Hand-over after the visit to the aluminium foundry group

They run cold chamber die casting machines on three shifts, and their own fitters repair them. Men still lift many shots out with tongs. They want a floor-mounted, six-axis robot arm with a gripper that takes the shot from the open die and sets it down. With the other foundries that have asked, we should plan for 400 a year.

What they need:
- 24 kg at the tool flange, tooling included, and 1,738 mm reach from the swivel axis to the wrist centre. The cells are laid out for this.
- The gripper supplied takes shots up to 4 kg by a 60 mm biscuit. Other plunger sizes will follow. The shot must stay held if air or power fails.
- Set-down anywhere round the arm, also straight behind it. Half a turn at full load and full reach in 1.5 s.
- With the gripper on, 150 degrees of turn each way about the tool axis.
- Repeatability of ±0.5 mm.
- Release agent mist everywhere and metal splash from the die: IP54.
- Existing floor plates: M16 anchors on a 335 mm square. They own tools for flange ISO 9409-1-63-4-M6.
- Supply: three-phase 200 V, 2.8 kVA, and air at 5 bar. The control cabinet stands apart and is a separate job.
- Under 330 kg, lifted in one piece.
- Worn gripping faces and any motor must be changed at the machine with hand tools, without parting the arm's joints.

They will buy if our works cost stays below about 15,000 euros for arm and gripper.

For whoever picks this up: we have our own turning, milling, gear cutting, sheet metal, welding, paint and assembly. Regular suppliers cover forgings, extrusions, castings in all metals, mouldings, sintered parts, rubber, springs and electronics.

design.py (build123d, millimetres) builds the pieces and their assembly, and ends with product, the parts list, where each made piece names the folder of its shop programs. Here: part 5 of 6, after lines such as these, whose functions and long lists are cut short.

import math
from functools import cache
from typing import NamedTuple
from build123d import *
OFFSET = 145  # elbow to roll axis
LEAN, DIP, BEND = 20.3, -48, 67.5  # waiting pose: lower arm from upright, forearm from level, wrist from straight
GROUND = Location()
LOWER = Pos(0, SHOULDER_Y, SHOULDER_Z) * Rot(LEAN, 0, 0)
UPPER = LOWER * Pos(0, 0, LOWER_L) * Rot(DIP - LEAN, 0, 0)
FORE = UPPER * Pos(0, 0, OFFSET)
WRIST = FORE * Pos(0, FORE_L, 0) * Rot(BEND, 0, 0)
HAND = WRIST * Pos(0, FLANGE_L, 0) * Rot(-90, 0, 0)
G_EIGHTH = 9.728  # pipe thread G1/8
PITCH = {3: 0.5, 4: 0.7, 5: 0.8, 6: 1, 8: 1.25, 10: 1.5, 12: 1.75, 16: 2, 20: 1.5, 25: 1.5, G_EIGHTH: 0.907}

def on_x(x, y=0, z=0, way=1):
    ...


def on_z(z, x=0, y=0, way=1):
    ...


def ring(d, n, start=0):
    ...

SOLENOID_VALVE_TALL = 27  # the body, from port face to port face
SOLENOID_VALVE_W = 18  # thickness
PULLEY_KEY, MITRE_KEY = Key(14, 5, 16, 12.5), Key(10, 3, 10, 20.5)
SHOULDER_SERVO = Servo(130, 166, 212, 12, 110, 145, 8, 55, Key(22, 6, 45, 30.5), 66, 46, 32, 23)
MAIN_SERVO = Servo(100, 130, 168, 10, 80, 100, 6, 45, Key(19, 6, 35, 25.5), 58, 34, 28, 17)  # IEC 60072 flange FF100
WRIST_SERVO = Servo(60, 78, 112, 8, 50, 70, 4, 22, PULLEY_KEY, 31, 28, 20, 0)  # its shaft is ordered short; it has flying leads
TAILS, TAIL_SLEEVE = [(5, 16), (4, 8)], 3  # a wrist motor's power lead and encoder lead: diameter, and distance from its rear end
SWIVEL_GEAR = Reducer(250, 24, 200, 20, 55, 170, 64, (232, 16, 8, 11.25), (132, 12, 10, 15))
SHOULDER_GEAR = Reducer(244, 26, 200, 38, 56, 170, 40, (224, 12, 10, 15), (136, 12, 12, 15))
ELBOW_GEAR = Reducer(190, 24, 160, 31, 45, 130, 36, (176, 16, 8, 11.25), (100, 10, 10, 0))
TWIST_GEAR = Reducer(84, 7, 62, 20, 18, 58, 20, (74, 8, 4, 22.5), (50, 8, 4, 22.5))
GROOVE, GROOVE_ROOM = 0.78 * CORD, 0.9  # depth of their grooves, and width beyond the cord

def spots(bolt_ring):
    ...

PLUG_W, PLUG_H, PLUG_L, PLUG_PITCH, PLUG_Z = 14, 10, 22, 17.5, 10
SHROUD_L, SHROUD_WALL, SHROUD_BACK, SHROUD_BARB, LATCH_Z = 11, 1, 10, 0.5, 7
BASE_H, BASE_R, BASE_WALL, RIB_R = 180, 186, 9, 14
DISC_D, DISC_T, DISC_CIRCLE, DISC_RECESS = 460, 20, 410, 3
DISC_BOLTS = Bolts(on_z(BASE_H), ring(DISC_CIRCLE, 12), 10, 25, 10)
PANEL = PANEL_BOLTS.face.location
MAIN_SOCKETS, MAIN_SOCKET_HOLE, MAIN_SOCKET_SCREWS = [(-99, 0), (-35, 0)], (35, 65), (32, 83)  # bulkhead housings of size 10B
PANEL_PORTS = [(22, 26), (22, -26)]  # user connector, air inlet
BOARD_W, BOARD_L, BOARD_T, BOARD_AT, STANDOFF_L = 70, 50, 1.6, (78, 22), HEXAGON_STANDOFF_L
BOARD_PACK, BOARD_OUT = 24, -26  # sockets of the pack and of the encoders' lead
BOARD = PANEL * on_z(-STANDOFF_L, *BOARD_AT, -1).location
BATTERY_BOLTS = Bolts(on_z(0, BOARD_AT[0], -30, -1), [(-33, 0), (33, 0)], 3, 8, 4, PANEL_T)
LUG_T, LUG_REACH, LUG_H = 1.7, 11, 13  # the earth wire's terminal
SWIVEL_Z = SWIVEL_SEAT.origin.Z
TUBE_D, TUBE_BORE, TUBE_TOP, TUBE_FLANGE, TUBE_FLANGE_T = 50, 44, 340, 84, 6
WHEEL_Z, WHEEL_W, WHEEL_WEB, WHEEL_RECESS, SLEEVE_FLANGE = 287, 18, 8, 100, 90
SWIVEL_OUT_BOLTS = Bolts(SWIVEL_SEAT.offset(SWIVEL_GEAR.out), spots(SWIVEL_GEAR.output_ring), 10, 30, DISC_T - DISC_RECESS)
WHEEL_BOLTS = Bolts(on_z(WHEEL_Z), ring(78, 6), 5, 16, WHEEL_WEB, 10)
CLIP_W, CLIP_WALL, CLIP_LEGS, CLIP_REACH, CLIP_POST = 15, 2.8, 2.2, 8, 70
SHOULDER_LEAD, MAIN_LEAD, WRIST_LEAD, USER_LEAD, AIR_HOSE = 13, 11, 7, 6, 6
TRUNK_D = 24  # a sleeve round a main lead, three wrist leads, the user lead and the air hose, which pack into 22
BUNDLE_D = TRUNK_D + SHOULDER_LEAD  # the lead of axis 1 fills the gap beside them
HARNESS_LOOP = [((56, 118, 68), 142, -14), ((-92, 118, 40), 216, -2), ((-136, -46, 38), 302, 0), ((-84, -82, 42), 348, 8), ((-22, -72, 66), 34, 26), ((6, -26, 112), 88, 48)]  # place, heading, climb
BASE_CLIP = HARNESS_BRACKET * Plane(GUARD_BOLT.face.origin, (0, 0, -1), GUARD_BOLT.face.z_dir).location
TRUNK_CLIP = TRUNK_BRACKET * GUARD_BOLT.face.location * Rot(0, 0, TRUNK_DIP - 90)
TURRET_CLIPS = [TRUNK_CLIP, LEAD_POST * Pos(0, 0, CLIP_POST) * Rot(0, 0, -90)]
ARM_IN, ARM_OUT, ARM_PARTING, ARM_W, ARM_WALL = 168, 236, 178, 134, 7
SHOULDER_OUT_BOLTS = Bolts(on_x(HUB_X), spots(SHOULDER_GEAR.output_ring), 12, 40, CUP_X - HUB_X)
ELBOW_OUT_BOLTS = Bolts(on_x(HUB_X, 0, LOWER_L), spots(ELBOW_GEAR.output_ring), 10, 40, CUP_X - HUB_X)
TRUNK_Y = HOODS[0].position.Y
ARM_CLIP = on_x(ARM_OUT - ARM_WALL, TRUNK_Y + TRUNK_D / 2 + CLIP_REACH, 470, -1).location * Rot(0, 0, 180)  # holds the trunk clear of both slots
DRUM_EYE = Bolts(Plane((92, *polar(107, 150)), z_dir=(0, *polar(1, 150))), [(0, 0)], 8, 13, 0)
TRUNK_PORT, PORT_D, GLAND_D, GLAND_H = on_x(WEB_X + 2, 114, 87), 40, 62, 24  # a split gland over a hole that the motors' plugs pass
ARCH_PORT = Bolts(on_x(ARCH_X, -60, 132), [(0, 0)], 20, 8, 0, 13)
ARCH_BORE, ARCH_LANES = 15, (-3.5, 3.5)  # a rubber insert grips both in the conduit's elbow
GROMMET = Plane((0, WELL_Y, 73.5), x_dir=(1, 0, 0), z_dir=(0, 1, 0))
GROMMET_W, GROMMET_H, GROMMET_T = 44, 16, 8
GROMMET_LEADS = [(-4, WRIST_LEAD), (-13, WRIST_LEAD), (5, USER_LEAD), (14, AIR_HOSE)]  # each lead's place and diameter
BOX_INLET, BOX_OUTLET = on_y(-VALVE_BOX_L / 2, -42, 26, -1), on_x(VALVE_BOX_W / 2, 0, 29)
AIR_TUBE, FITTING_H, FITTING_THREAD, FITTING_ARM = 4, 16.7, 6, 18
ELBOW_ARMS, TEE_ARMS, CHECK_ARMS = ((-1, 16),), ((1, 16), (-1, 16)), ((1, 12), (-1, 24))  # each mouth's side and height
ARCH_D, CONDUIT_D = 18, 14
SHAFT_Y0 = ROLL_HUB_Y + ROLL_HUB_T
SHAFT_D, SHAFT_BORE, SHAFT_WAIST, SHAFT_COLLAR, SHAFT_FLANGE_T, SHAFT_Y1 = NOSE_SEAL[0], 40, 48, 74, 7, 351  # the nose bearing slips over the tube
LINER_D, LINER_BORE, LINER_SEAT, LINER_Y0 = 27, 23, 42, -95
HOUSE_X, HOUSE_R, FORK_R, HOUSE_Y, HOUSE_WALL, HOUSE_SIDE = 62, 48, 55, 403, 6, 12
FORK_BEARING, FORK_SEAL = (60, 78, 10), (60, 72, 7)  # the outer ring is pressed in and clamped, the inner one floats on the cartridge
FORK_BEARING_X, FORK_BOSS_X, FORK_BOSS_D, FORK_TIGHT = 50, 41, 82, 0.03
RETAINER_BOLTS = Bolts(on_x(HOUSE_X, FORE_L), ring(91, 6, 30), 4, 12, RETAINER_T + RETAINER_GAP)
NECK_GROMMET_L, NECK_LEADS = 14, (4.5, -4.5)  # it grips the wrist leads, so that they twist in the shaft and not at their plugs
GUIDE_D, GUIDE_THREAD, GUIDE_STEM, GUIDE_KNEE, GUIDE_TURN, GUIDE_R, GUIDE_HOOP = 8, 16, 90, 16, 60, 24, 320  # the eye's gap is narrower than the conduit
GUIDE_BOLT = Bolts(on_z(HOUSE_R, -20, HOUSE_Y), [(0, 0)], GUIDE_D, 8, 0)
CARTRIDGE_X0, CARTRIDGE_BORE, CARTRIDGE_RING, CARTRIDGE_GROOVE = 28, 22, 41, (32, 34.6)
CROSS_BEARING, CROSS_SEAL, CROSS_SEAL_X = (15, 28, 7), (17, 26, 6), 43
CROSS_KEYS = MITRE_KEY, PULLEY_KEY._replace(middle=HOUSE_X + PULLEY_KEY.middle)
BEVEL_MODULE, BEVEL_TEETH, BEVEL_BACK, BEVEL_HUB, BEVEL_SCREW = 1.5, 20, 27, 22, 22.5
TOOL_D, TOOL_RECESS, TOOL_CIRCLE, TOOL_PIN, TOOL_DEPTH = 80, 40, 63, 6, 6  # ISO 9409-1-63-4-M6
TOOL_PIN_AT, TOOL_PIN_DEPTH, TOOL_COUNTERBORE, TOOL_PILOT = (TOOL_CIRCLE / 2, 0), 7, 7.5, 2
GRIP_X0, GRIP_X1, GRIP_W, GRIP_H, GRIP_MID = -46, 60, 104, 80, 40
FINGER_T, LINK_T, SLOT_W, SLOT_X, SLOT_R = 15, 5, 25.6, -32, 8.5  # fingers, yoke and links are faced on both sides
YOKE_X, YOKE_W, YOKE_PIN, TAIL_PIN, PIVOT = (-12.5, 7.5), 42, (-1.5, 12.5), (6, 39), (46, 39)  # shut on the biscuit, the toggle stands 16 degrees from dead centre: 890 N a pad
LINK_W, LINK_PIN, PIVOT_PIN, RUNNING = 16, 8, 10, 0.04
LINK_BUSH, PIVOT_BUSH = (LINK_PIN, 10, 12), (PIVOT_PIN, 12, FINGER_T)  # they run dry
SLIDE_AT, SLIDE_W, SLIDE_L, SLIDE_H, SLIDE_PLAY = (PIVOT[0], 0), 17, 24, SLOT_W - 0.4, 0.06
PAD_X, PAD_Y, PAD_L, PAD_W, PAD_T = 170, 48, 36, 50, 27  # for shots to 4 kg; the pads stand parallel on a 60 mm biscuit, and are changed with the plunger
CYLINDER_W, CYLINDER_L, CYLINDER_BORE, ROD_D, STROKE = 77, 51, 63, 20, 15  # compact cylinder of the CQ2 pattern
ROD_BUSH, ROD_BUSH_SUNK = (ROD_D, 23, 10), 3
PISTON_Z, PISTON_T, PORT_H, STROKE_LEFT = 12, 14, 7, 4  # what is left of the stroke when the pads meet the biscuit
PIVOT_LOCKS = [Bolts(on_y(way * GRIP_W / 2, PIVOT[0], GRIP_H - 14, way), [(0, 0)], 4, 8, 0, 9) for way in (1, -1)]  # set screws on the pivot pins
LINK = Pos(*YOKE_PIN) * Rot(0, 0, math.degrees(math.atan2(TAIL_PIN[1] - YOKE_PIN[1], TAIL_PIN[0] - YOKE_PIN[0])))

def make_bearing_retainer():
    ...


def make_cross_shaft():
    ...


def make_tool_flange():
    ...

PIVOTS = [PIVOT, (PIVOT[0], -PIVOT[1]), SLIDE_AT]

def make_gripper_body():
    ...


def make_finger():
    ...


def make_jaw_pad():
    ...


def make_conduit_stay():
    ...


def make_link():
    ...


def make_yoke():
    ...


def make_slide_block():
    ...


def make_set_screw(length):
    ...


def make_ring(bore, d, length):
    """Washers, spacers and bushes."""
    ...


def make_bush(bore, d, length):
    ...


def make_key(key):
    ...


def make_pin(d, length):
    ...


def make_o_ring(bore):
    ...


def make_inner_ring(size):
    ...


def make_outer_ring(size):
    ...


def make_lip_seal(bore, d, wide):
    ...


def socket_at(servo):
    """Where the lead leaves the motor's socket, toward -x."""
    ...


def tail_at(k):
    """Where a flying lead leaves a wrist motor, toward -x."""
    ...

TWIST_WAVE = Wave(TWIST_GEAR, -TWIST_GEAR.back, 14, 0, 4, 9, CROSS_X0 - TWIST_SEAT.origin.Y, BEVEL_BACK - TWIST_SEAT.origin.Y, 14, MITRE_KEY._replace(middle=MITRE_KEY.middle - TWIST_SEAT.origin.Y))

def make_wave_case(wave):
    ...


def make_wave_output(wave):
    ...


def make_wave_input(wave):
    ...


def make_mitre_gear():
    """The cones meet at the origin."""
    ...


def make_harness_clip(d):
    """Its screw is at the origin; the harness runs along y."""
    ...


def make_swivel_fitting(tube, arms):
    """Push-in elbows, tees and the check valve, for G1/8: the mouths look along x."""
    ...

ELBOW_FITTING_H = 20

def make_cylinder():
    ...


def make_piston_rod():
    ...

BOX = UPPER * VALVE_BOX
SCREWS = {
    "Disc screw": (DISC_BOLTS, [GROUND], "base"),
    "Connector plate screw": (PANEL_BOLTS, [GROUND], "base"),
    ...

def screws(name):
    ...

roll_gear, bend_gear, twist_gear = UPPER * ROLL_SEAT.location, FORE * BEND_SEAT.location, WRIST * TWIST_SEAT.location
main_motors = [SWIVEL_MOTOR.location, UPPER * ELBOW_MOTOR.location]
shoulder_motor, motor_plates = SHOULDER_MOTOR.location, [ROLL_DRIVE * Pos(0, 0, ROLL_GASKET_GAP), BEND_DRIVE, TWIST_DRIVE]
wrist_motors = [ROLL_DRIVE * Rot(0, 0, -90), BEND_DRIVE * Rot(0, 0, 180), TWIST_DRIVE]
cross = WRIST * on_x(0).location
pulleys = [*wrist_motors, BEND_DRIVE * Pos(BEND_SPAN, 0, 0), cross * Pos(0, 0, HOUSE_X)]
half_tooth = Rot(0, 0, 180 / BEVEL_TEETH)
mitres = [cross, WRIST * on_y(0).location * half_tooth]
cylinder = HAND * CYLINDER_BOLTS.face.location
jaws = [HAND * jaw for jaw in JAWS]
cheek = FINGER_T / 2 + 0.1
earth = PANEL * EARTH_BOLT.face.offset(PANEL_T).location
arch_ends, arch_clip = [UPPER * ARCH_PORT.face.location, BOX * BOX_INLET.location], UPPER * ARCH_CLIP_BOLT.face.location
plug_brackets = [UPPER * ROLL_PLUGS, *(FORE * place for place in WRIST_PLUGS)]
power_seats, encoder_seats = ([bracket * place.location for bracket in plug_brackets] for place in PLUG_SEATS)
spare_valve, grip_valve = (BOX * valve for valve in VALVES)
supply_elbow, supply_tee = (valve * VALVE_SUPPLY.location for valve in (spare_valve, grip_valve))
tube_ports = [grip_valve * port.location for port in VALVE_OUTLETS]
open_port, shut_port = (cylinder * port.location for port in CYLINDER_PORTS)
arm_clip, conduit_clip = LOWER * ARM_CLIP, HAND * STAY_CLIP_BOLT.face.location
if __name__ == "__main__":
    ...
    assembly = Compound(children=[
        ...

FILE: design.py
        cross * Pos(0, 0, FORK_BEARING_X) * make_outer_ring(FORK_BEARING),  # Fork bearing outer ring-1
        cross * Pos(0, 0, FORK_BEARING_X) * make_inner_ring(FORK_BEARING),  # Fork bearing inner ring-1
        FORE * RETAINER_BOLTS.face.location * make_bearing_retainer(),  # Bearing retainer-1
        cross * on_z(CROSS_SEAL_X, way=-1).location * make_lip_seal(*CROSS_SEAL),  # Cross seal-1
        cross * CROSS_KEYS[0].floor.location * make_key(MITRE_KEY),  # Mitre key-1
        cross * CROSS_KEYS[1].floor.location * make_key(PULLEY_KEY),  # Pulley key-1
        cross * make_cross_shaft(),  # Cross shaft-1
        *[cross * Pos(0, 0, x) * make_outer_ring(CROSS_BEARING) for x in (CARTRIDGE_X0, HOUSE_X - CROSS_BEARING[2])],  # Cross bearing outer ring
        *[cross * Pos(0, 0, x) * make_inner_ring(CROSS_BEARING) for x in (CARTRIDGE_X0, HOUSE_X - CROSS_BEARING[2])],  # Cross bearing inner ring
        *[place * make_mitre_gear() for place in mitres],  # Mitre gear
        *[place * on_x(MITRE_KEY.top + 5, 0, BEVEL_SCREW).location * make_set_screw(5) for place in mitres],  # Mitre set screw
        twist_gear * make_wave_case(TWIST_WAVE),  # Twist reducer case-1
        twist_gear * Pos(0, 0, GROOVE / 2) * make_o_ring(TWIST_GEAR.body + 1),  # Twist reducer O-ring-1
        twist_gear * make_wave_output(TWIST_WAVE),  # Twist reducer output-1
        twist_gear * half_tooth * make_wave_input(TWIST_WAVE),  # Twist reducer input-1
        HAND * make_tool_flange(),  # Tool flange-1
        HAND * Pos(*TOOL_PIN_AT, -TOOL_PIN_DEPTH) * make_pin(TOOL_PIN, 2 * TOOL_PIN_DEPTH),  # Tool dowel-1
        HAND * make_gripper_body(),  # Gripper body-1
        cylinder * make_cylinder(),  # Gripper cylinder-1
        cylinder * make_piston_rod(),  # Gripper piston rod-1
        open_port * make_swivel_fitting(AIR_TUBE, TEE_ARMS),  # Cylinder tee-1
        shut_port * make_swivel_fitting(AIR_TUBE, CHECK_ARMS),  # Check valve-1
        HAND * make_conduit_stay(),  # Conduit stay-1
        conduit_clip * make_harness_clip(CONDUIT_D),  # Conduit clip-1
        HAND * make_yoke(),  # Yoke-1
        HAND * Pos(*SLIDE_AT, GRIP_MID - SLIDE_H / 2) * make_slide_block(),  # Slide block-1
        cylinder * Pos(0, 0, -ROD_BUSH_SUNK - ROD_BUSH[2]) * make_bush(*ROD_BUSH),  # Rod bush-1
        *[jaw * make_finger() for jaw in jaws],  # Finger
        *[jaw * Pos(PAD_X, PAD_Y) * Rot(-90, 0, 0) * make_jaw_pad() for jaw in jaws],  # Jaw pad
        *[jaw * LINK * Pos(0, 0, z) * make_link() for jaw in jaws for z in (cheek, -cheek - LINK_T)],  # Link
        *[jaw * Pos(*at, -12) * make_pin(LINK_PIN, 24) for jaw in jaws for at in (YOKE_PIN, TAIL_PIN)],  # Link pin
        *[jaw * Pos(*at, -LINK_BUSH[2] / 2) * make_bush(*LINK_BUSH) for jaw in jaws for at in (YOKE_PIN, TAIL_PIN)],  # Link bush
        *[jaw * Pos(*PIVOT, -PIVOT_BUSH[2] / 2) * make_bush(*PIVOT_BUSH) for jaw in jaws],  # Pivot bush
        *[jaw * Pos(*PIVOT, z) * make_ring(PIVOT_PIN + 0.2, 18, LINK_T) for jaw in jaws for z in (cheek, -cheek - LINK_T)],  # Finger spacer
        *[HAND * Pos(*at) * make_pin(PIVOT_PIN, GRIP_H) for at in PIVOTS],  # Pivot pin
        *[HAND * lock.face.location * make_set_screw(lock.length) for lock in PIVOT_LOCKS],  # Pivot set screw
        *screws("Disc screw"),  # Disc screw
        *screws("Connector plate screw"),  # Connector plate screw
        *screws("Box lid screw"),  # Box lid screw
        *screws("Socket screw"),  # Socket screw
        *screws("Standoff screw"),  # Standoff screw
        *screws("Board screw"),  # Board screw
        *screws("Battery screw"),  # Battery screw
        *screws("Earth screw"),  # Earth screw
        *screws("Harness bracket screw"),  # Harness bracket screw
        *screws("Base clip screw"),  # Base clip screw
        *screws("Swivel carrier screw"),  # Swivel carrier screw
        *screws("Cable tube screw"),  # Cable tube screw
        *screws("Swivel case screw"),  # Swivel case screw
        *screws("Centre gear screw"),  # Centre gear screw
        *screws("Pinion screw, thread lock"),  # Pinion screw, thread lock
        *screws("Swivel motor screw"),  # Swivel motor screw
        *screws("Shoulder case screw"),  # Shoulder case screw
        *screws("Shoulder motor screw"),  # Shoulder motor screw
        *screws("Stop screw"),  # Stop screw
        *screws("Bracket screw"),  # Bracket screw
        *screws("Trunk clip screw"),  # Trunk clip screw
        *screws("Guard screw"),  # Guard screw
        *screws("Guard front screw"),  # Guard front screw
        *screws("Turret clip screw"),  # Turret clip screw
        *screws("Turret seal bolt"),  # Turret seal bolt
        *screws("Arm clip screw"),  # Arm clip screw
        *screws("Shoulder carrier screw"),  # Shoulder carrier screw
        *screws("Elbow carrier screw"),  # Elbow carrier screw
        *screws("Arm cover screw"),  # Arm cover screw
        *screws("Hood screw"),  # Hood screw
        *screws("Head plug screw"),  # Head plug screw
        *screws("Elbow case screw"),  # Elbow case screw
        *screws("Elbow motor screw"),  # Elbow motor screw
        *screws("Roll case screw"),  # Roll case screw
        *screws("Nose cap screw"),  # Nose cap screw
        *screws("Roll motor screw"),  # Roll motor screw
        *screws("Roll plate screw"),  # Roll plate screw
        *screws("Roll bracket screw"),  # Roll bracket screw
        *screws("Arch clip screw"),  # Arch clip screw
        *screws("Rear cover screw"),  # Rear cover screw
        *screws("Seal bolt"),  # Seal bolt
        *screws("Gland screw"),  # Gland screw
        *screws("Channel screw"),  # Channel screw
        *screws("Valve box screw"),  # Valve box screw
        *screws("Valve screw"),  # Valve screw
        *screws("Lid screw, thread lock"),  # Lid screw, thread lock
        *screws("Roll pulley screw"),  # Roll pulley screw
        *screws("Roll hub screw"),  # Roll hub screw
        *screws("Roll shaft screw"),  # Roll shaft screw
        *screws("Neck screw"),  # Neck screw
        *screws("Bend case screw"),  # Bend case screw
        *screws("Wrist motor screw"),  # Wrist motor screw
        *screws("Wrist plate screw"),  # Wrist plate screw
        *screws("Wrist bracket screw"),  # Wrist bracket screw
        *screws("Retainer screw"),  # Retainer screw
        *screws("Side cover screw"),  # Side cover screw
        *screws("Bend output screw"),  # Bend output screw
        *screws("Cartridge screw"),  # Cartridge screw
        *screws("Twist case screw"),  # Twist case screw
        *screws("Wrist seal bolt"),  # Wrist seal bolt
        *screws("Tool flange screw"),  # Tool flange screw
        *screws("Gripper screw"),  # Gripper screw
        *screws("Cylinder screw"),  # Cylinder screw
        *screws("Stay screw"),  # Stay screw
        *screws("Conduit clip screw"),  # Conduit clip screw
        *screws("Yoke screw"),  # Yoke screw
        *screws("Upper pad screw"),  # Upper pad screw
        *screws("Lower pad screw"),  # Lower pad screw
    ])

    # ------------------------------------------------------------ the product
    WHITE, BLACK, STAINLESS = "#e4e4dc paint", "black paint", "brushed stainless steel"

    def made(name, material, finish, **more):
        return {name: {"folder": name.lower().replace(" ", "_"), "material": material, "finish": finish, **more}}

    def bought(name, sold_as, finish=None, material=None, grams=None, threads=None, **more):
        given = {"finish": finish, "material": material, "grams": grams, "threads": threads}
        return {name: {"bought": sold_as, **{k: v for k, v in given.items() if v}, **more}}

    def threads(plane, where, m, depth, male=False):
        return [{"male": male, "d": m, "pitch": PITCH[m], "from": tuple(plane.from_local_coords((*s, 0))), "to": tuple(plane.from_local_coords((*s, -depth)))} for s in where]

    def stud(m, length):
        return threads(Plane.XY, [(0, 0)], m, length, True)

    def motor(name, servo, sold_as, grams):
        tapped_flange = None if servo.wet else threads(Plane.XY, ring(servo.circle, 4, 45), servo.m, servo.flange)
        tapped_shaft = threads(on_z(servo.reach), [(0, 0)], 6, 16) if servo.wet else None
        return {**bought(f"{name} stator", sold_as, BLACK, "steel", round(0.55 * grams), tapped_flange), **bought(f"{name} rotor", sold_as, "bright steel", "steel", round(0.22 * grams), tapped_shaft),
                **bought(f"{name} brake", sold_as, BLACK, "steel", round(0.19 * grams)), **bought(f"{name} encoder", sold_as, "dark grey plastic", "PBT-GF30", round(0.04 * grams))}

    def reducer(name, output, gear, thread, sold_as, grams, input_threads=None):
        case, carrier, shaft = grams
        return {**bought(f"{name} case", sold_as, "dark grey steel", "alloy steel", case),
                **bought(f"{name} {output}", sold_as, "bright steel", "bearing steel", carrier, threads(on_z(gear.out), spots(gear.output_ring), gear.output_ring[2], thread)),
                **bought(f"{name} input", sold_as, "bright steel", "alloy steel", shaft, input_threads)}

    def bearing(name, sold_as, grams):
        return {**bought(f"{name} outer ring", sold_as, "bright steel", "bearing steel", round(0.6 * grams)), **bought(f"{name} inner ring", sold_as, "bright steel", "bearing steel", round(0.4 * grams))}

    def hardened_pin(name, d, length, grams):
        return bought(name, f"hardened dowel pin {d} m6 x {length}, steel, ISO 8734", "bright steel", "hardened steel", grams)

    def bush(name, size, grams):
        return bought(name, "wrapped composite bush {} x {} x {}".format(*size), "tin-plated steel", "mild steel strip with sintered bronze and PTFE lining", grams)

    def clip(name, d, grams):
        return bought(name, f"rubber-lined harness clamp {d} mm, long leg, M6", "zinc steel", "steel", grams)

    def swivel_fitting(name, sold_as, grams):
        return bought(name, sold_as, "nickel", "brass", grams, stud(G_EIGHTH, FITTING_THREAD))

    def n(name, *numbers):
        """Copies by number; all of a set of screws."""
        if not numbers:
            numbers = range(1, len(SCREWS[name][0].spots) * len(SCREWS[name][1]) + 1) if name in SCREWS else (1,)
        return [f"{name}-{k}" for k in numbers]

    def one(*names):
        return [f"{name}-1" for name in names]

    def motor_case(name, k=1):
        return [f"{name} {part}-{k}" for part in ("stator", "brake", "encoder")]

    def whole_motor(name, k=1):
        return [*motor_case(name, k), f"{name} rotor-{k}"]

    def plugged(*numbers):
        return [copy for name in ("Plug bracket", "Power socket", "Power plug", "Encoder socket", "Encoder plug") for copy in n(name, *numbers)]

    def at(frame, *point):
        return tuple((frame * Pos(*point)).position)

    def way(frame, *direction):
        return tuple(((frame * Pos(*direction)).position - frame.position).normalized())

    def hinge(name, on, moves, frame, **more):
        return {"name": name, "type": "hinge", "on": on, "moves": moves, "at": at(frame, 0, 0, 0), "axis": way(frame, 0, 0, 1), **more}

    def put(copies, frame, direction, travel):
        return {"put": one(copies) if isinstance(copies, str) else copies, "from": way(frame, *direction), "travel": travel}

    def screwed(name, *sets):
        """One step for each frame of a set of screws."""
        bolts, frames, _ = SCREWS[name]
        count = len(bolts.spots)
        return [put(n(name, *range(k * count + 1, (k + 1) * count + 1)), frames[k] * bolts.face.location, Z, bolts.length + 4) for k in sets or range(len(frames))]

    def singly(name):
        """A ring of screws that stands round a piece: one step for each."""
        bolts, (frame,), _ = SCREWS[name]
        return [put([copy], frame * bolts.face.location, Z, bolts.length + 4) for copy in n(name)]

    def group(name, first, *steps):
        return {"group": name, "steps": [{"put": one(first) if isinstance(first, str) else first}, *steps]}

    def mid_bend(a, b):
        """A cable that turns over 45 degrees between two points of one body lies as an arc there."""
        if a[0] != b[0] or len(a) + len(b) < 6 or (turn := Vector(a[2]).get_angle(Vector(b[2]))) < 45:
            return []
        p, q, u, v = (Vector(w) for w in (a[1], b[1], a[2], b[2]))
        handle = (q - p).length / (3 * math.cos(math.radians(turn / 4)) ** 2)
        return [[a[0], tuple((p + q) / 2 + (u - v) * (3 * handle / 8)), tuple(((q - p) * 2 - (u + v) * handle).normalized())]]

    def lead(d, *points, finish="black rubber"):
        given = [[body, at(frame, *point), *(way(frame, *v) for v in heading)] for body, frame, point, *heading in points]
        return {"d": d, "finish": finish, "through": [given[0], *(point for a, b in zip(given, given[1:]) for point in (*mid_bend(a, b), b))]}

    X, Y, Z, NX, NY, NZ = (1, 0, 0), (0, 1, 0), (0, 0, 1), (-1, 0, 0), (0, -1, 0), (0, 0, -1)
    valves = [f"Solenoid valve {part}-{k}" for k in (1, 2) for part in ("body", "ends", "coil")]
    bodies = {
        "base": one("Base"),
        "stop dog": one("Stop dog"),
        "turret": [*one("Turret", "Swivel reducer case", "Cable tube seal", "Main motor O-ring", "Shoulder reducer case", "Shoulder motor O-ring", "Shoulder stop", "Shoulder buffer", "Guard wrap", "Guard side", "Guard cheek"),
                   *n("Main reducer O-ring", 1, 2), *motor_case("Main motor", 1), *motor_case("Shoulder motor"), *n("Guard bracket", 1, 2, 3), "Harness bracket-2", "Clip post-1", *n("Harness clip", 1, 2)],
        "swivel input": one("Swivel reducer input", "Centre gear"),
        "swivel rotor": one("Main motor rotor", "Pinion", "Pinion washer"),
        "shoulder rotor": one("Shoulder motor rotor", "Shoulder reducer input"),
        "lower arm": [*one("Lower arm", "Shoulder reducer carrier", "Elbow reducer carrier", "Arm cover", "Eye bolt", "Elbow stop pin", "Elbow buffer"), *n("Cable hood", 1, 2), "Harness clip-3"],
        "upper arm": [*one("Elbow housing", "Elbow reducer case", "Elbow reducer O-ring", "Harness gland", "Grommet", "Roll reducer case", "Motor plate", "Roll belt", "Rear cover", "Nose bearing outer ring", "Nose cap", "Nose seal", "Box channel", "Valve box", "Valve box lid", "Lid foam", "Conduit gland"),
                      *motor_case("Main motor", 2), "Main motor O-ring-2", *motor_case("Wrist motor", 1), *n("Eye bolt", 2, 3), *n("Clinch nut", 1, 2), *valves, *n("Conduit elbow", 1, 2), *n("Panel nut", 3, 4),
                      *one("Supply elbow", "Supply tee"), *n("Push-in fitting", 1, 2), *n("Silencer", 1, 2, 3, 4), *n("Port plug", 1, 2),
                      *one("Roll reducer O-ring", "Nose O-ring", "Roll gasket", "Arch insert", "Arch clip"), *plugged(1)],
        "elbow rotor": ["Main motor rotor-2", "Elbow reducer input-1"],
        "roll rotor": one("Wrist motor rotor", "Pulley", "Pulley set screw"),
        "roll input": one("Roll reducer input", "Roll pulley"),
        "forearm": [*one("Wrist housing", "Roll hub", "Roll shaft", "Roll reducer output", "Cable liner", "Neck grommet", "Fork seal", "Nose bearing inner ring", "Bridge plug", "Hose guide", "Guide nut", "Bend reducer case", "Fork bearing outer ring", "Bend belt", "Twist belt"),
                    *n("Motor plate", 2, 3), *motor_case("Wrist motor", 2), *motor_case("Wrist motor", 3), *n("Side gasket", 1, 2), *n("Side cover", 1, 2), "Bearing retainer-1", *plugged(2, 3)],
        "bend rotor": ["Wrist motor rotor-2", "Pulley-2", "Pulley set screw-2"],
        "twist rotor": ["Wrist motor rotor-3", "Pulley-3", "Pulley set screw-3"],
        "bend input": ["Bend reducer input-1", "Pulley-4", "Pulley set screw-4"],
        "wrist": [*one("Bend housing", "Bend reducer output", "Bend dowel", "Cartridge", "Cartridge O-ring", "Cross seal", "Fork bearing inner ring", "Twist reducer case", "Twist reducer O-ring"), *n("Cross bearing outer ring", 1, 2)],
        "cross shaft": [*one("Cross shaft", "Mitre gear", "Mitre set screw", "Mitre key", "Pulley key"), "Pulley-5", "Pulley set screw-5", *n("Cross bearing inner ring", 1, 2)],
        "twist input": ["Twist reducer input-1", "Mitre gear-2", "Mitre set screw-2"],
        "hand": [*one("Tool flange", "Twist reducer output", "Tool dowel", "Gripper body", "Gripper cylinder", "Cylinder tee", "Check valve", "Conduit stay", "Conduit clip", "Slide block", "Rod bush"), *n("Pivot pin", 1, 2, 3), *n("Pivot set screw", 1, 2), *n("Finger spacer", 1, 2, 3, 4)],
        "rod": [*one("Gripper piston rod", "Yoke"), *n("Link bush", 1, 3)],
        "lower finger": [*one("Finger", "Jaw pad", "Pivot bush"), "Link bush-2"],
        "upper finger": ["Finger-2", "Jaw pad-2", "Pivot bush-2", "Link bush-4"],
        "lower link": [*n("Link", 1, 2), *n("Link pin", 1, 2)],
        "upper link": [*n("Link", 3, 4), *n("Link pin", 3, 4)],
    }
    for name, (_, _, body) in SCREWS.items():
        bodies[body] += n(name)

    def wrist_drive(k, name):
        place, motor_screws = wrist_motors[k - 1], screwed("Roll motor screw") if k == 1 else screwed("Wrist motor screw", k - 2)
        gasket = [put("Roll gasket", place, Z, 30)] if k == 1 else []
        return group(name, whole_motor("Wrist motor", k), *gasket, put(n("Motor plate", k), place, Z, 30), *motor_screws, put(n("Pulley", k), place, Z, 30), put(n("Pulley set screw", k), place, X, 35))

    def plug_in(k):
        """The sockets snap into their bracket from behind, and the plugs into them."""
        moves = lambda along, far: [tuple(Vector(way(plug_brackets[k - 1], *direction)) * travel) for direction, travel in ((along, far), (Z, 30))]
        return [{"put": n(f"{kind} {part}", k), "path": moves(along, SHROUD_L + 2)} for part, along in (("socket", NX), ("plug", X)) for kind in ("Power", "Encoder")]

    def unit(name, output):
        return one(f"{name} case", f"{name} {output}", f"{name} input")

    # The harness and hoses are no steps here, simplified. The harness comes made up, and is drawn in from the base with its motor ends first, before the clips, grommets and gland
    # are closed: the M17 plug (22 across) passes the gland's hole; the wrist leads' sockets (16 by 12), one behind the other, pass the grommet's slot and the liner too.
    # A belt between two flanged pulleys goes on together with the second pulley, and is tightened in the motor plate's slots
    order = [
        {"put": one("Base")},
        put(n("Disc dowel", 1, 2), GROUND, Z, 30),
        # axis 1
        group("disc", "Base disc", put("Tube O-ring", GROUND, NZ, 10),
              group("lined tube", "Cable tube", put("Tube liner", GROUND, Z, 190)), put(["@lined tube"], GROUND, NZ, 200), *screwed("Cable tube screw"),
              put("Harness bracket", GROUND, NZ, 20), *screwed("Harness bracket screw"), put("Base clip", BASE_CLIP, Z, 20), *screwed("Base clip screw"),
              put(n("Swivel buffer", 1, 2), GROUND, Z, 20), put("Stop dog", GROUND, Z, 20), put("Carrier O-ring", GROUND, Z, 170)),
        group("swivel", "Turret",
              put("Cable tube seal", GROUND, NZ, 140),
              put("Main reducer O-ring", GROUND, NZ, 70),
              group("swivel gear", unit("Swivel reducer", "carrier"), put("Centre gear", GROUND, Z, 30), *screwed("Centre gear screw")),
              put(["@swivel gear"], GROUND, NZ, 130), *screwed("Swivel case screw"),
              put(["@disc"], GROUND, NZ, 180), *screwed("Swivel carrier screw")),
        put(["@swivel"], GROUND, Z, 110),
        # the disc's screws come in from the side; the turret is swung by hand to let the driver at those under the shoulder
        *[{"put": [copy], "path": [(0, 0, DISC_BOLTS.length + DISC_T), (*spot, 0)]} for copy, spot in zip(n("Disc screw"), DISC_BOLTS.spots)],
        group("connectors", "Connector plate",
              put(n("Main socket", 1, 2), PANEL, Z, 30), *screwed("Socket screw"),
              put(one("User connector", "Air inlet"), PANEL, Z, 30), put(n("Panel nut", 1, 2), PANEL, NZ, 20),
              put(n("Standoff", 1, 2, 3, 4), PANEL, NZ, 20), *screwed("Standoff screw"),
              put("Battery board", PANEL, NZ, 20), *screwed("Board screw"),
              put("Battery pack", PANEL, NZ, 30), *screwed("Battery screw"),
              put("Earth terminal", PANEL, NZ, 30), *screwed("Earth screw"), put("Earth nut", PANEL, Z, 30)),
        put(["@connectors"], PANEL, Z, 50), *screwed("Connector plate screw"),
        put("Connector box lid", GROUND, Z, 30), *screwed("Box lid screw"),
        put("Main motor O-ring", GROUND, Z, 20),
        group("swivel motor", whole_motor("Main motor", 1), put("Pinion", GROUND, NZ, 50), put("Pinion washer", GROUND, NZ, 10), *screwed("Pinion screw, thread lock")),
        put(["@swivel motor"], GROUND, Z, 80), *screwed("Swivel motor screw"),
        # axis 2
        put(["Main reducer O-ring-2"], GROUND, X, 20),
        put(unit("Shoulder reducer", "carrier"), GROUND, X, 80), *screwed("Shoulder case screw"),
        put("Shoulder motor O-ring", GROUND, NX, 60),
        put(whole_motor("Shoulder motor"), GROUND, NX, 120), *screwed("Shoulder motor screw"),
        put("Shoulder stop", GROUND, X, 80), *screwed("Stop screw"), put("Shoulder buffer", GROUND, X, 40), *screwed("Turret seal bolt"),
        put("Clip post", GROUND, Z, 20), put(["Harness clip-2"], GROUND, Z, 20), *screwed("Turret clip screw"),
        group("trunk bracket", ["Harness bracket-2"], put("Harness clip", TRUNK_CLIP, Z, 20), *screwed("Trunk clip screw")), put(["@trunk bracket"], GROUND, Z, 30),
        put(n("Guard bracket", 1, 2, 3), GROUND, Z, 30), *screwed("Bracket screw"),
        group("guard", "Guard wrap", put("Guard side", GROUND, NX, 20), put("Guard cheek", GROUND, X, 20)),
        put(["@guard"], GROUND, Z, 400), *screwed("Guard screw"), *screwed("Guard front screw"),
        put("Lower arm", LOWER, X, 80), *screwed("Shoulder carrier screw"),
        put("Elbow stop pin", LOWER, NX, 30), put("Elbow buffer", LOWER, NX, 25), put("Eye bolt", LOWER, NY, 20), put(["Harness clip-3"], LOWER, NX, 70), *screwed("Arm clip screw"),
        # axes 3 and 4
        group("upper arm", "Elbow housing",
              {"put": one("Grommet"), "path": [tuple(Vector(way(UPPER, *direction)) * far) for direction, far in ((Y, 22), (NZ, 60), (NX, 120))]},
              put("Elbow reducer O-ring", UPPER, X, 70),
              put(unit("Elbow reducer", "carrier"), UPPER, X, 100), *screwed("Elbow case screw"),
              put(["Main motor O-ring-2"], UPPER, NX, 150),
              put(whole_motor("Main motor", 2), UPPER, NX, 190), *screwed("Elbow motor screw"),
              group("roll gear", unit("Roll reducer", "output"), put("Roll hub", UPPER, Y, 10), *screwed("Roll hub screw")),
              group("roll shaft", "Roll shaft", put("Cable liner", UPPER, NY, 30), put(["@roll gear"], UPPER, NY, 100), *singly("Roll shaft screw")),
              put("Roll reducer O-ring", UPPER, NY, 80), put(["@roll shaft"], UPPER, NY, 470),
              # a sleeve and a plate on the shaft's own end threads draw the bearing onto its seat, so that no force goes through the reducer
              put(one("Nose bearing outer ring", "Nose bearing inner ring"), UPPER, Y, 180), *screwed("Roll case screw"),
              group("nose cap", "Nose cap", put("Nose seal", UPPER, NY, 25), put("Nose O-ring", UPPER, NY, 15)),
              put(["@nose cap"], UPPER, Y, 160), *screwed("Nose cap screw"),
              put("Roll pulley", UPPER, NY, 40), *screwed("Roll pulley screw"),
              wrist_drive(1, "roll motor"), put(["@roll motor"], UPPER, NY, 160), *screwed("Roll plate screw"),
              put("Roll belt", UPPER, NY, 40),
              put("Harness gland", UPPER, X, 130), *screwed("Gland screw"), put(["Eye bolt-2"], UPPER, Z, 25), put(["Eye bolt-3"], DRUM_EYE.places(UPPER)[0], Z, 25), *screwed("Seal bolt"),
              group("arch elbow", "Conduit elbow", put("Arch insert", UPPER, NX, 15)), put(["@arch elbow"], UPPER, X, 110), put("Arch clip", UPPER, X, 20), *screwed("Arch clip screw")),
        put(["@upper arm"], UPPER, NX, 80), *screwed("Elbow carrier screw"),
        # axes 5 and 6
        group("wrist housing", "Wrist housing", put("Fork seal", FORE, X, 30), put(one("Fork bearing outer ring", "Fork bearing inner ring"), FORE, X, 20),
              put("Bearing retainer", FORE, X, 15), *screwed("Retainer screw"), put(n("Plug bracket", 2, 3), FORE, X, 15), *screwed("Wrist bracket screw")),
        put(["@wrist housing"], FORE, Y, 30), *screwed("Neck screw"), put("Neck grommet", FORE, Y, 520), put("Bridge plug", FORE, Y, 220),
        group("bend housing", "Bend housing", put("Bend dowel", WRIST, NX, 15)), put(["@bend housing"], FORE, Y, 150),
        put(unit("Bend reducer", "output"), FORE, NX, 50), *screwed("Bend case screw"), *screwed("Bend output screw"),
        group("cartridge", "Cartridge",
              put("Cartridge O-ring", WRIST, NX, 15), put("Cross seal", WRIST, NX, 25),
              put("Cross shaft", WRIST, X, 60),
              put(one("Cross bearing outer ring", "Cross bearing inner ring"), WRIST, NX, 30),
              put(["Cross bearing outer ring-2", "Cross bearing inner ring-2"], WRIST, X, 35),
              put(one("Mitre key", "Pulley key"), cross, X, 35), put("Mitre gear", WRIST, NX, 25), put("Mitre set screw", cross, X, 35)),
        put(["@cartridge"], WRIST, X, 70), *screwed("Cartridge screw"),
        group("twist gear", unit("Twist reducer", "output"), put("Twist reducer O-ring", WRIST, NY, 60), put(["Mitre gear-2"], WRIST, NY, 25), put(["Mitre set screw-2"], mitres[1], X, 45)),
        put(["@twist gear"], WRIST, Y, 70), *screwed("Twist case screw"), *screwed("Wrist seal bolt"),
        put("Tool flange", HAND, Z, 20), *screwed("Tool flange screw"), put("Tool dowel", HAND, Z, 20),
        wrist_drive(2, "bend motor"), put(["@bend motor"], FORE, NX, 130), wrist_drive(3, "twist motor"), put(["@twist motor"], FORE, X, 130), *screwed("Wrist plate screw"),
        put(["Pulley-4"], FORE, NX, 30), put(["Pulley set screw-4"], pulleys[3], X, 60), put(["Pulley-5"], FORE, X, 30), put(["Pulley set screw-5"], pulleys[4], X, 60),
        put("Bend belt", FORE, NX, 25), put("Twist belt", FORE, X, 25), *plug_in(2), *plug_in(3),
        # covers, once the harness is in; those without a gasket are bedded in liquid sealant
        put("Side gasket", FORE, NX, 35), put(["Side gasket-2"], FORE, X, 35), put("Side cover", FORE, NX, 35), put(["Side cover-2"], FORE, X, 35), *screwed("Side cover screw"),
        put("Rear cover", UPPER, NY, 30), *screwed("Rear cover screw"),
        put("Arm cover", LOWER, NX, 15), *screwed("Arm cover screw"), put(n("Cable hood", 1, 2), LOWER, X, 20), *screwed("Hood screw"), *screwed("Head plug screw"),
        group("hose guide", "Hose guide", put("Guide nut", FORE, NZ, 15)), put(["@hose guide"], FORE, Z, 20),
        # valve box
        put("Box channel", UPPER, Z, 20), *screwed("Channel screw"), put("Plug bracket", UPPER, X, 15), *screwed("Roll bracket screw"), *plug_in(1),
        group("valve box", "Valve box",
              put("Clinch nut", BOX, NY, 10), put(["Clinch nut-2"], BOX, Y, 10),
              put(["Conduit elbow-2"], BOX, NY, 20), put(["Panel nut-3"], BOX, Y, 12), put("Conduit gland", BOX, X, 20), put(["Panel nut-4"], BOX, NX, 12)),
        put(["@valve box"], BOX, Z, 40), *screwed("Valve box screw"),
        group("spare valve", valves[:3], put(n("Silencer", 1, 2), spare_valve, NY, 15), put("Supply elbow", spare_valve, NY, 15), put(n("Port plug", 1, 2), spare_valve, Y, 40)),
        group("gripper valve", valves[3:], put(n("Silencer", 3, 4), grip_valve, NY, 15), put("Supply tee", grip_valve, NY, 15), put(n("Push-in fitting", 1, 2), grip_valve, Y, 40)),
        put(["@spare valve"], BOX, Z, 130), put(["@gripper valve"], BOX, Z, 130), *screwed("Valve screw"),
        group("lid", "Valve box lid", put("Lid foam", BOX, NZ, 30)), put(["@lid"], BOX, Z, 30), *screwed("Lid screw, thread lock"),
        # the gripper is built and tried on the bench
        group("gripper", "Gripper body",
              put("Rod bush", HAND, NX, 20), put(one("Gripper cylinder", "Gripper piston rod"), HAND, NX, 45), *screwed("Cylinder screw"), put(one("Cylinder tee", "Check valve"), HAND, NY, 20),
              group("lower finger", "Finger", put(["Pivot bush-1", "Link bush-2"], HAND, Z, 20)), group("upper finger", ["Finger-2"], put(["Pivot bush-2", "Link bush-4"], HAND, Z, 20)),
              group("jaws", "Yoke",
                    put(n("Link bush", 1, 3), HAND, Z, 20), put(["Link-2", "Link-3"], HAND, NZ, 20), put(["@lower finger"], HAND, Z, 20), put(["@upper finger"], HAND, Z, 20),
                    put(["Link-1", "Link-4"], HAND, Z, 20), put(n("Link pin", 1, 2, 3, 4), HAND, Z, 30),
                    put("Jaw pad", HAND, X, 50), put(["Jaw pad-2"], HAND, X, 50), *screwed("Lower pad screw"), *screwed("Upper pad screw")),
              put(["@jaws"], HAND, X, 90), *screwed("Yoke screw"), put("Slide block", HAND, X, 40),
              put(n("Finger spacer", 1, 2), HAND, Y, 40), put(n("Finger spacer", 3, 4), HAND, NY, 40), put(n("Pivot pin", 1, 2, 3), HAND, Z, 90),
              put("Pivot set screw", HAND, Y, 15), put(["Pivot set screw-2"], HAND, NY, 15),
              group("stay", "Conduit stay", put("Conduit clip", HAND, NZ, 20), *screwed("Conduit clip screw")), put(["@stay"], HAND, Z, 30), *screwed("Stay screw")),
        put(["@gripper"], HAND, Z, 20), *screwed("Gripper screw"),
    ]

    # Electrics; the cabinet, with the drives, their fuses, the contactors and safety relays, stands apart. Main socket 1 serves axes 1 and 2, main socket 2 axes 3 to 6.
    # 280 V DC bus, 2.8 kVA: six drives in the cabinet. Rated and one-second peak currents: axes 1 and 3 11 and 34 A (1.5 mm2), axis 2 17 and 50 A (2.5 mm2), axes 4 to 6 2.7 and 8 A (0.5 mm2).
    # The main sockets' power contacts bear 40 A without a break.
    # 24 V, 4 A from the cabinet: the six brakes (0.3 to 0.9 A each), each on its drive's brake output; valve coils (3 W each) and cylinder switches through the user connector.
    # 5 V, 1.5 A from the drives: the six encoders and the winding thermistors.
    # 3.6 V, 0.3 mA from the battery pack: battery board, then the encoders' back-up pins on both main sockets.
    # Earth: 6 mm2 from main socket 1 to the earth screw; each motor's lead has its own earth core.
    # A wrist motor has two flying leads: three phases, earth and brake on a 6-pole plug (600 V, 9 A); encoder supply and data, battery, thermistor and screen on a 10-pole one.
    # Each motor has one hybrid lead in the harness, with power, brake and encoder cores, rated for 180 degrees of twist a metre; those of axes 5 and 6, which twist in the roll shaft,
    # are torsion cable for 360 degrees a metre. Axes 1 and 2 have theirs from the base. Those of axes 3 to 6, the user lead and the air hose
    # go into the trunk's sleeve behind the connector plate, and leave it at the gland on the upper arm. In the valve box the user lead is spliced to the coils' and switches' leads.
    # Air, 5 bar: inlet, trunk, arch, a tee to both valves; the gripper's valve keeps its side when power fails, and its two tubes share the last conduit with the cylinder switches' lead.
    # The check valve on the cylinder keeps the jaws shut if the air fails or a tube tears; pressure in the opening tube lifts it.
    # The stop buttons on pendant and fence open the cabinet's contactors on two channels and drop the brakes.
    BLUE, GREY = "blue plastic", "dark grey rubber"
    ARM_CLIP_X = ARM_CLIP.position.X - TRUNK_D / 2 - CLIP_WALL
    IN_BUNDLE = {MAIN_LEAD: (-7.3, -10.8), SHOULDER_LEAD: (-12, 0), TRUNK_D: (6.5, 0)}  # where each lies in the base clip and the tube

    def on_upper(*points):
        return [("upper arm", UPPER, *point) if isinstance(point[0], tuple) else ("upper arm", UPPER, point) for point in points]

    def in_gland(z, x=0, y=0):
        return "upper arm", UPPER * TRUNK_PORT.location, (x, y, z), NZ

    def in_sleeve(x=0, y=0):
        return "base", PANEL * Pos(14, 11, -108) * Rot(0, -33, 0), (x, y, 0), NZ

    def in_inlet(x):
        return "upper arm", BOX * BOX_INLET.location, (x, 0, -8), NZ

    def in_outlet(x, y=0):
        return "upper arm", BOX * BOX_OUTLET.location, (x, y, -8), Z

    def in_conduit(x, z=0):
        return clipped("hand", conduit_clip, CONDUIT_D, -1, x, z)[1]

    def clipped(body, clip, d, sense=1, x=0, z=0):
        return [(body, clip, (x - d / 2 - CLIP_REACH, sense * y, z + d / 2 + CLIP_WALL), (0, sense, 0)) for y in (-8, 8)]

    def through_tube(d):
        x, y = IN_BUNDLE[d]
        loop = [("base", Pos(*place) * Rot(0, 0, heading) * Rot(0, -climb, 0), (0, -x, -y), X) for place, heading, climb in HARNESS_LOOP]
        return [*clipped("base", BASE_CLIP, BUNDLE_D, -1, -y, x), *loop, ("base", GROUND, (x, y, BASE_H), Z), ("turret", GROUND, (x, y, TUBE_TOP + 2), Z)]

    def through_grommet(x):
        return [("upper arm", UPPER * GROMMET.location, (x, 0, z), NZ) for z in (16, -GROMMET_T - 2)]

    def mouth(body, fitting, arm, sense):
        """Sense 1 leaves a swivel fitting, -1 enters it."""
        side, z = arm
        return body, fitting, (side * FITTING_ARM, 0, z), (sense * side, 0, 0)

    def wrist_lead(k, start, *tail):
        (x, d), lane = GROMMET_LEADS[k], NECK_LEADS[k]
        return lead(d, in_gland(-10, *start), *on_upper((x + 4, 68, 80)), *through_grommet(x), *on_upper((x, -64, 80), ((x, -94, 91), (0, -1, 0.45)), (((x + lane) / 2, -120, 120), Z), ((lane, LINER_Y0, OFFSET), Y), ((lane, SHAFT_Y0, OFFSET), Y)),
                    *[("forearm", FORE, (lane, y, 0), Y) for y in (SHAFT_Y1 - 4, SHAFT_Y1 + NECK_GROMMET_L + 2)], *tail)

    def to_arch(k, start, lane, *between, **look):
        x, d = GROMMET_LEADS[k]
        insert = [("upper arm", arch_ends[0], (lane, 0, z), Z) for z in (-ARCH_PORT.length, 2)]
        return lead(d, in_gland(-10, *start), *on_upper((x + 2, 66, 76)), *through_grommet(x), *on_upper(*between), *insert, **look)

    def branches(k, body, frame, fork, heading, *ways):
        """A wrist lead's power and encoder cores, from the end of its jacket to their sockets; each way is where it starts there, and the points between."""
        return [lead(d, (body, frame, tuple(Vector(fork) + start), heading), *[(body, frame, *point) for point in between], (body, seats[k - 1], (0, 0, -SHROUD_BACK), Z))
                for (d, _), seats, (start, *between) in zip(TAILS, (power_seats, encoder_seats), ways)]

    def flying_leads(k, body, frame, *ways):
        return [lead(d, (body, wrist_motors[k - 1], tail_at(j), NX), *[(body, frame, *point) for point in ways[j]], (body, seats[k - 1], (0, 0, PLUG_L), NZ))
                for j, ((d, _), seats) in enumerate(zip(TAILS, (power_seats, encoder_seats)))]

    roll_fork, bend_fork, twist_fork = ((52, 176, 205), Z), ((29, 391, 6), (1, 0, 0.35)), ((21, 392, -12), (1, 0, -0.25))
    splice = "upper arm", BOX, (-16, -70, 76), (1, 0.3, 0)

    def coil_leads(valve, rise):
        middle, plug = SOLENOID_VALVE_W / 2, SOLENOID_VALVE_TALL / 2 + 14
        on_valve = lambda x, y, z=0, *heading: ("upper arm", valve, (x, y, middle + z), *heading)
        return [lead(4, splice, ("upper arm", BOX, (22 - rise, -76, 72), (0.5, -1, -0.6)), on_valve(91, plug + rise - 4, 18, NZ), on_valve(75, plug, 0, NX), on_valve(68, plug, 0, NX)),
                lead(4, splice, ("upper arm", BOX, (14 + rise, 0, 74), Y), on_valve(-92, plug + rise - 4, 18, NZ), on_valve(-75, plug, 0, X), on_valve(-68, plug, 0, X))]

    cables = [
        lead(MAIN_LEAD, ("base", PANEL, (MAIN_SOCKETS[0][0], 20, -14), NZ), *through_tube(MAIN_LEAD), *clipped("turret", TURRET_CLIPS[1], TRUNK_D, -1, SHOULDER_LEAD / 2),
             ("turret", GROUND, (-138, -66, 452), (0, -1, 0.5)), ("turret", main_motors[0], socket_at(MAIN_SERVO), X)),
        lead(SHOULDER_LEAD, ("base", PANEL, (MAIN_SOCKETS[0][0], -20, -14), NZ), *through_tube(SHOULDER_LEAD), *clipped("turret", TURRET_CLIPS[1], TRUNK_D, -1, -MAIN_LEAD / 2),
             ("turret", GROUND, (-155, 26, 490), (-0.25, 0.35, 1)), ("turret", shoulder_motor, socket_at(SHOULDER_SERVO), X)),
        lead(TRUNK_D, in_sleeve(), *through_tube(TRUNK_D), ("turret", GROUND, (46, 14, 410), (1, 0.25, 0.5)), *clipped("turret", TRUNK_CLIP, TRUNK_D, -1),
             ("turret", GROUND, (258, 48, 320), (1, 0.4, 0)), ("turret", GROUND, (326, 104, 385), (0.05, 0.4, 1)),
             ("lower arm", LOWER, (290, TRUNK_Y, 170), (-0.1, 0, 1)), ("lower arm", LOWER, (264, TRUNK_Y, 280), (-0.35, 0, 1)), ("lower arm", LOWER, (ARM_OUT - 3, TRUNK_Y, 348), (-0.5, 0, 1)), ("lower arm", LOWER, (ARM_CLIP_X - 1, TRUNK_Y, 410), (-0.05, 0, 1)),
             *clipped("lower arm", arm_clip, TRUNK_D, -1), ("lower arm", LOWER, (ARM_CLIP_X - 1, TRUNK_Y, 557), (0.05, 0, 1)), ("lower arm", LOWER, (ARM_OUT - 3, TRUNK_Y, 619), (0.5, 0, 1)), ("lower arm", LOWER, (266, TRUNK_Y, 690), (0.4, 0, 1)),
             # the loop from hood to gland is 650 long, and bends on 3.5 diameters or more over the elbow's whole range
             ("lower arm", LOWER, (372, 68, 802), (0.4, 1, 0.2)), *on_upper(((368, 49, 168), (-0.65, 0.85, 1)), ((193, 133, 141), (-0.8, -0.2, -1))), in_gland(GLAND_H + 4), in_gland(-10), finish=GREY),
        lead(19, ("base", PANEL, (MAIN_SOCKETS[1][0], 0, -14), NZ), in_sleeve(-2.5)),
        lead(USER_LEAD, ("base", PANEL, (*PANEL_PORTS[0], -10), NZ), in_sleeve(8, 4)),
        lead(AIR_HOSE, ("base", PANEL, (*PANEL_PORTS[1], -10), NZ), in_sleeve(8, -4), finish=BLUE),
        lead(5, ("base", PANEL, (MAIN_SOCKETS[0][0], 0, -14), NZ), ("base", PANEL, (-46, -26, -62)), ("base", earth, (-LUG_REACH, 0, LUG_H), NZ), finish="green plastic"),
        *[lead(4, ("base", BOARD, (BOARD_OUT, 0, BOARD_T + 6), Z), ("base", PANEL, (x / 2 + 28, 36, -58)), ("base", PANEL, (x, 29, -14), Z)) for x, _ in MAIN_SOCKETS],
        lead(3, ("base", PANEL * BATTERY_BOLTS.face.location, (20, 0, 19), Z), ("base", PANEL, (BOARD_AT[0] + BOARD_PACK, -4, -42)), ("base", BOARD, (BOARD_PACK, 0, BOARD_T + 6), NZ)),
        lead(MAIN_LEAD, in_gland(-10, 5.5, 0), *on_upper(((-6, 87, 42), (-0.15, -0.25, -1)), ((-10, 50, -55), (-0.1, -1, -0.8)), ((-30, -45, -60), (-0.3, -1, 0.8)), ((-71, -67, 8), (-1, 0.05, 1))), ("upper arm", main_motors[1], socket_at(MAIN_SERVO), X)),
        lead(WRIST_LEAD, in_gland(GLAND_H + 45, 4, 10), *on_upper(((80, 142, 135), (-0.5, 0.65, 1)), roll_fork)),
        *branches(1, "upper arm", UPPER, *roll_fork, [(0, -1, 0)], [(0, 1.5, 0), ((49, 173, 230), (-0.15, -0.35, 1))]),
        *flying_leads(1, "upper arm", UPPER, [((47, 58, 221), (0, 1, 0.2))], [((38, 58, 231), (0.3, 1, 0.6))]),
        wrist_lead(0, (-2, -7), ("forearm", FORE, *bend_fork)),
        *branches(2, "forearm", FORE, *bend_fork, [(0, 0, 1), ((53, 393, 19), (1, 0.1, 0.45))], [(0, 0, -1.5), ((53, 394, 9), (1, 0.4, 0))]),
        *flying_leads(2, "forearm", FORE, [((53, 510, 24), X), ((73, 490, 25), NY)], [((57, 506, 16), (1, 0, -0.5)), ((73, 486, 11), NY)]),
        wrist_lead(1, (-2, 7), ("forearm", FORE, *twist_fork)),
        *branches(3, "forearm", FORE, *twist_fork, [(0, 0, 1), ((52, 394, -12), (1, 0.1, 0.1))], [(0, 0, -1.5), ((53, 394, -22), (1, 0.35, -0.3))]),
        *flying_leads(3, "forearm", FORE, [((-34, 548, 23), NY), ((-12, 525, 18), (1, -0.1, -0.3)), ((48, 511, -5), (1, -0.5, -0.3))], [((-12, 523, 7), (1, -0.15, -0.5)), ((48, 510, -21), (1, -0.5, -0.35))]),
        to_arch(2, (-7.5, 3), ARCH_LANES[0], ((24, -63.5, 97), (0.8, 0, 1)), ((44, -63.5, 124), (0.75, 0, 1))),
        to_arch(3, (-7.5, -3), ARCH_LANES[1], ((26, -56.5, 95), (0.6, 0, 1)), ((43, -56.5, 123), (0.65, 0, 1)), finish=BLUE),
        lead(ARCH_D, ("upper arm", arch_ends[0], (0, 30, ELBOW_FITTING_H), Y), *clipped("upper arm", arch_clip, ARCH_D), *on_upper(((106, -102, 362), (0.1, -0.2, 1)), ((58, -96, 438), (-1, 0.4, 0.4)), ((-12, -49, 448), (-0.8, 1, -0.3)), ((-34, -9, 398), (0, 0.25, -1))),
             ("upper arm", arch_ends[1], (0, 30, ELBOW_FITTING_H), NY)),
        lead(AIR_HOSE, in_inlet(-3.5), mouth("upper arm", supply_tee, TEE_ARMS[0], -1), finish=BLUE),
        lead(AIR_HOSE, mouth("upper arm", supply_tee, TEE_ARMS[1], 1), ("upper arm", BOX, (-36, 66, 55), Y), ("upper arm", BOX, (-38, 89, 32), NZ), ("upper arm", BOX, (-36, 66, 9), NY), mouth("upper arm", supply_elbow, ELBOW_ARMS[0], -1), finish=BLUE),
        lead(USER_LEAD, in_inlet(3.5), ("upper arm", BOX, (-41, -72, 50), Z), splice),
        *coil_leads(spare_valve, 8), *coil_leads(grip_valve, 0),
        *[lead(AIR_TUBE, ("upper arm", port, (0, 0, FITTING_H), Z), in_outlet(side * 2.5, -2), finish=BLUE) for port, side in zip(tube_ports, (1, -1))],
        lead(3, splice, ("upper arm", BOX, (28, -14, 62), (0.3, 0.6, -1)), in_outlet(0, 3)),
        # The gripper's conduit is 1280 long. It slides in the hose guide and draws on a bight behind the valve box, enough for 90 degrees each way on axis 4, 100 on axis 5 and 180 on axis 6
        lead(CONDUIT_D, ("upper arm", BOX * BOX_OUTLET.location, (0, 0, 20), Z),
             *on_upper(((220, 140, 343), (1, 0.6, 0.9)), ((269, 230, 458), (-0.25, 1, 0.95)), ((109, 316, 437), (-1, -0.05, -0.5)), ((14, 243, 315), (-1, -0.15, -0.55)), ((-47, 270, 298), (-0.7, 1, 0)), ((-54, 331, 299), (0.35, 1, 0.15))),
             ("forearm", FORE, (-30, HOUSE_Y, 164), (0, 1, -0.2)), ("forearm", FORE, (-48, 540, 136)), ("forearm", FORE, (-58, 675, 184)), *clipped("hand", conduit_clip, CONDUIT_D, -1), finish=GREY),
        lead(AIR_TUBE, in_conduit(2.2), ("hand", open_port, (34, 0, 31), NZ), mouth("hand", open_port, TEE_ARMS[0], -1), finish=BLUE),
        lead(AIR_TUBE, in_conduit(-2.2), ("hand", shut_port, (34, 0, 27), NZ), mouth("hand", shut_port, CHECK_ARMS[0], -1), finish=BLUE),
        lead(AIR_TUBE, mouth("hand", open_port, TEE_ARMS[1], 1), ("hand", cylinder, (65.5, -34, 26.5), Z), mouth("hand", shut_port, CHECK_ARMS[1], -1), finish=BLUE),
        lead(3, in_conduit(0, 3), ("hand", cylinder, (CYLINDER_W / 2, 22, CYLINDER_L / 2), NX)),
    ]

    VALVE = "pneumatic solenoid valve 5/2, G1/8, 24 V DC, two coils"
    CYLINDER = f"compact air cylinder {CYLINDER_BORE} x {STROKE}, G1/8 ports, with two reed switches"
    OPEN = STROKE - STROKE_LEFT
    ELBOW_POSE = DIP - LEAN  # forearm from square to the lower arm
    product = {
        "name": "Six-axis die casting extraction robot arm",
        "yearly": 400,
        "pieces": {
            **made("Base", "cast iron", WHITE), **made("Base disc", "structural steel S355", WHITE),
            **made("Connector plate", "mild steel S235", "zinc steel"), **made("Connector box lid", "mild steel S235", WHITE),
            **made("Battery board", "FR4", "green plastic"), **made("Cable tube", "steel C45", "blackened steel"),
            **made("Centre gear", "case-hardening steel 16MnCr5", "bright steel"), **made("Pinion", "case-hardening steel 16MnCr5", "bright steel"),
            **made("Turret", "cast iron", WHITE), **made("Shoulder stop", "alloy steel 42CrMo4", "blackened steel"), **made("Stop dog", "steel C45", "blackened steel"),
            **made("Guard bracket", "mild steel S235", "zinc steel"), **made("Harness bracket", "mild steel S235", "zinc steel", folder="guard_bracket"),
            **made("Guard wrap", "stainless steel 304", STAINLESS), **made("Guard side", "stainless steel 304", STAINLESS), **made("Guard cheek", "stainless steel 304", STAINLESS),
            **made("Lower arm", "ductile iron", WHITE), **made("Arm cover", "aluminium A356", WHITE), **made("Cable hood", "PA6-GF30", "grey plastic"),
            **made("Elbow housing", "aluminium A356", WHITE), **made("Rear cover", "aluminium A356", WHITE), **made("Nose cap", "aluminium 6061-T6", WHITE),
            **made("Roll pulley", "aluminium 6061-T6", "aluminium"), **made("Motor plate", "mild steel S235", "zinc steel"),
            **made("Box channel", "mild steel S235", WHITE), **made("Valve box", "steel DC01", WHITE), **made("Valve box lid", "steel DC01", WHITE),
            **made("Roll hub", "steel C45", "blackened steel"), **made("Roll shaft", "steel C45", "chrome"), **made("Cable liner", "acetal (POM)", "white plastic"),
            **made("Wrist housing", "aluminium A356", WHITE, threads=threads(GUIDE_BOLT.face, GUIDE_BOLT.spots, GUIDE_D, GUIDE_BOLT.thread)), **made("Side cover", "aluminium A356", WHITE), **made("Side gasket", "rubber NBR", "black rubber"),
            **made("Hose guide", "stainless steel 304", STAINLESS, threads=threads(on_z(GUIDE_THREAD), [(0, 0)], GUIDE_D, GUIDE_THREAD, True)), **made("Bend housing", "aluminium 6061-T6", WHITE),
            **made("Cartridge", "steel C45", "nickel"), **made("Cross shaft", "steel C45", "bright steel"), **made("Tool flange", "steel C45", "nickel"),
            **made("Gripper body", "aluminium 6061-T6", "aluminium"), **made("Finger", "steel C45", "blackened steel"), **made("Jaw pad", "alloy steel 42CrMo4", "blackened steel"),
            **made("Link", "steel C45", "blackened steel"), **made("Yoke", "steel C45", "blackened steel"), **made("Conduit stay", "mild steel S235", "blackened steel"),
            **made("Slide block", "phosphor bronze", "bronze"), **made("Bearing retainer", "steel C45", "blackened steel"), **made("Tube liner", "acetal (POM)", "white plastic"),
            **made("Roll gasket", "rubber NBR", "black rubber"), **made("Plug bracket", "steel DC01", "zinc steel"),
            **motor("Main motor", MAIN_SERVO, "AC servo motor 2 kW 6.4 N m 200 V, with 24 V brake 8 N m and absolute encoder", 6400),
            **motor("Shoulder motor", SHOULDER_SERVO, "AC servo motor 3 kW 9.6 N m 200 V, with 24 V brake 16 N m and absolute encoder", 11500),

            **motor("Wrist motor", WRIST_SERVO, "AC servo motor 400 W 1.27 N m 200 V, with 24 V brake 1.3 N m, absolute encoder and flying leads, IP65", 1600),
            **reducer("Swivel reducer", "carrier", SWIVEL_GEAR, SWIVEL_OUT_BOLTS.thread, "cycloidal reducer, hollow, size 100C, 36.75 to 1, 980 N m", (7700, 10000, 1100), threads(on_z(SWIVEL_Z - WHEEL_Z, way=-1), ring(78, 6), 5, WHEEL_BOLTS.through)),
            **reducer("Shoulder reducer", "carrier", SHOULDER_GEAR, SHOULDER_OUT_BOLTS.thread, "cycloidal reducer, size 110E, 141 to 1, 1078 N m", (7400, 9300, 700)),
            **reducer("Elbow reducer", "carrier", ELBOW_GEAR, ELBOW_OUT_BOLTS.thread, "cycloidal reducer, size 40E, 121 to 1, 412 N m", (4400, 4400, 500)),
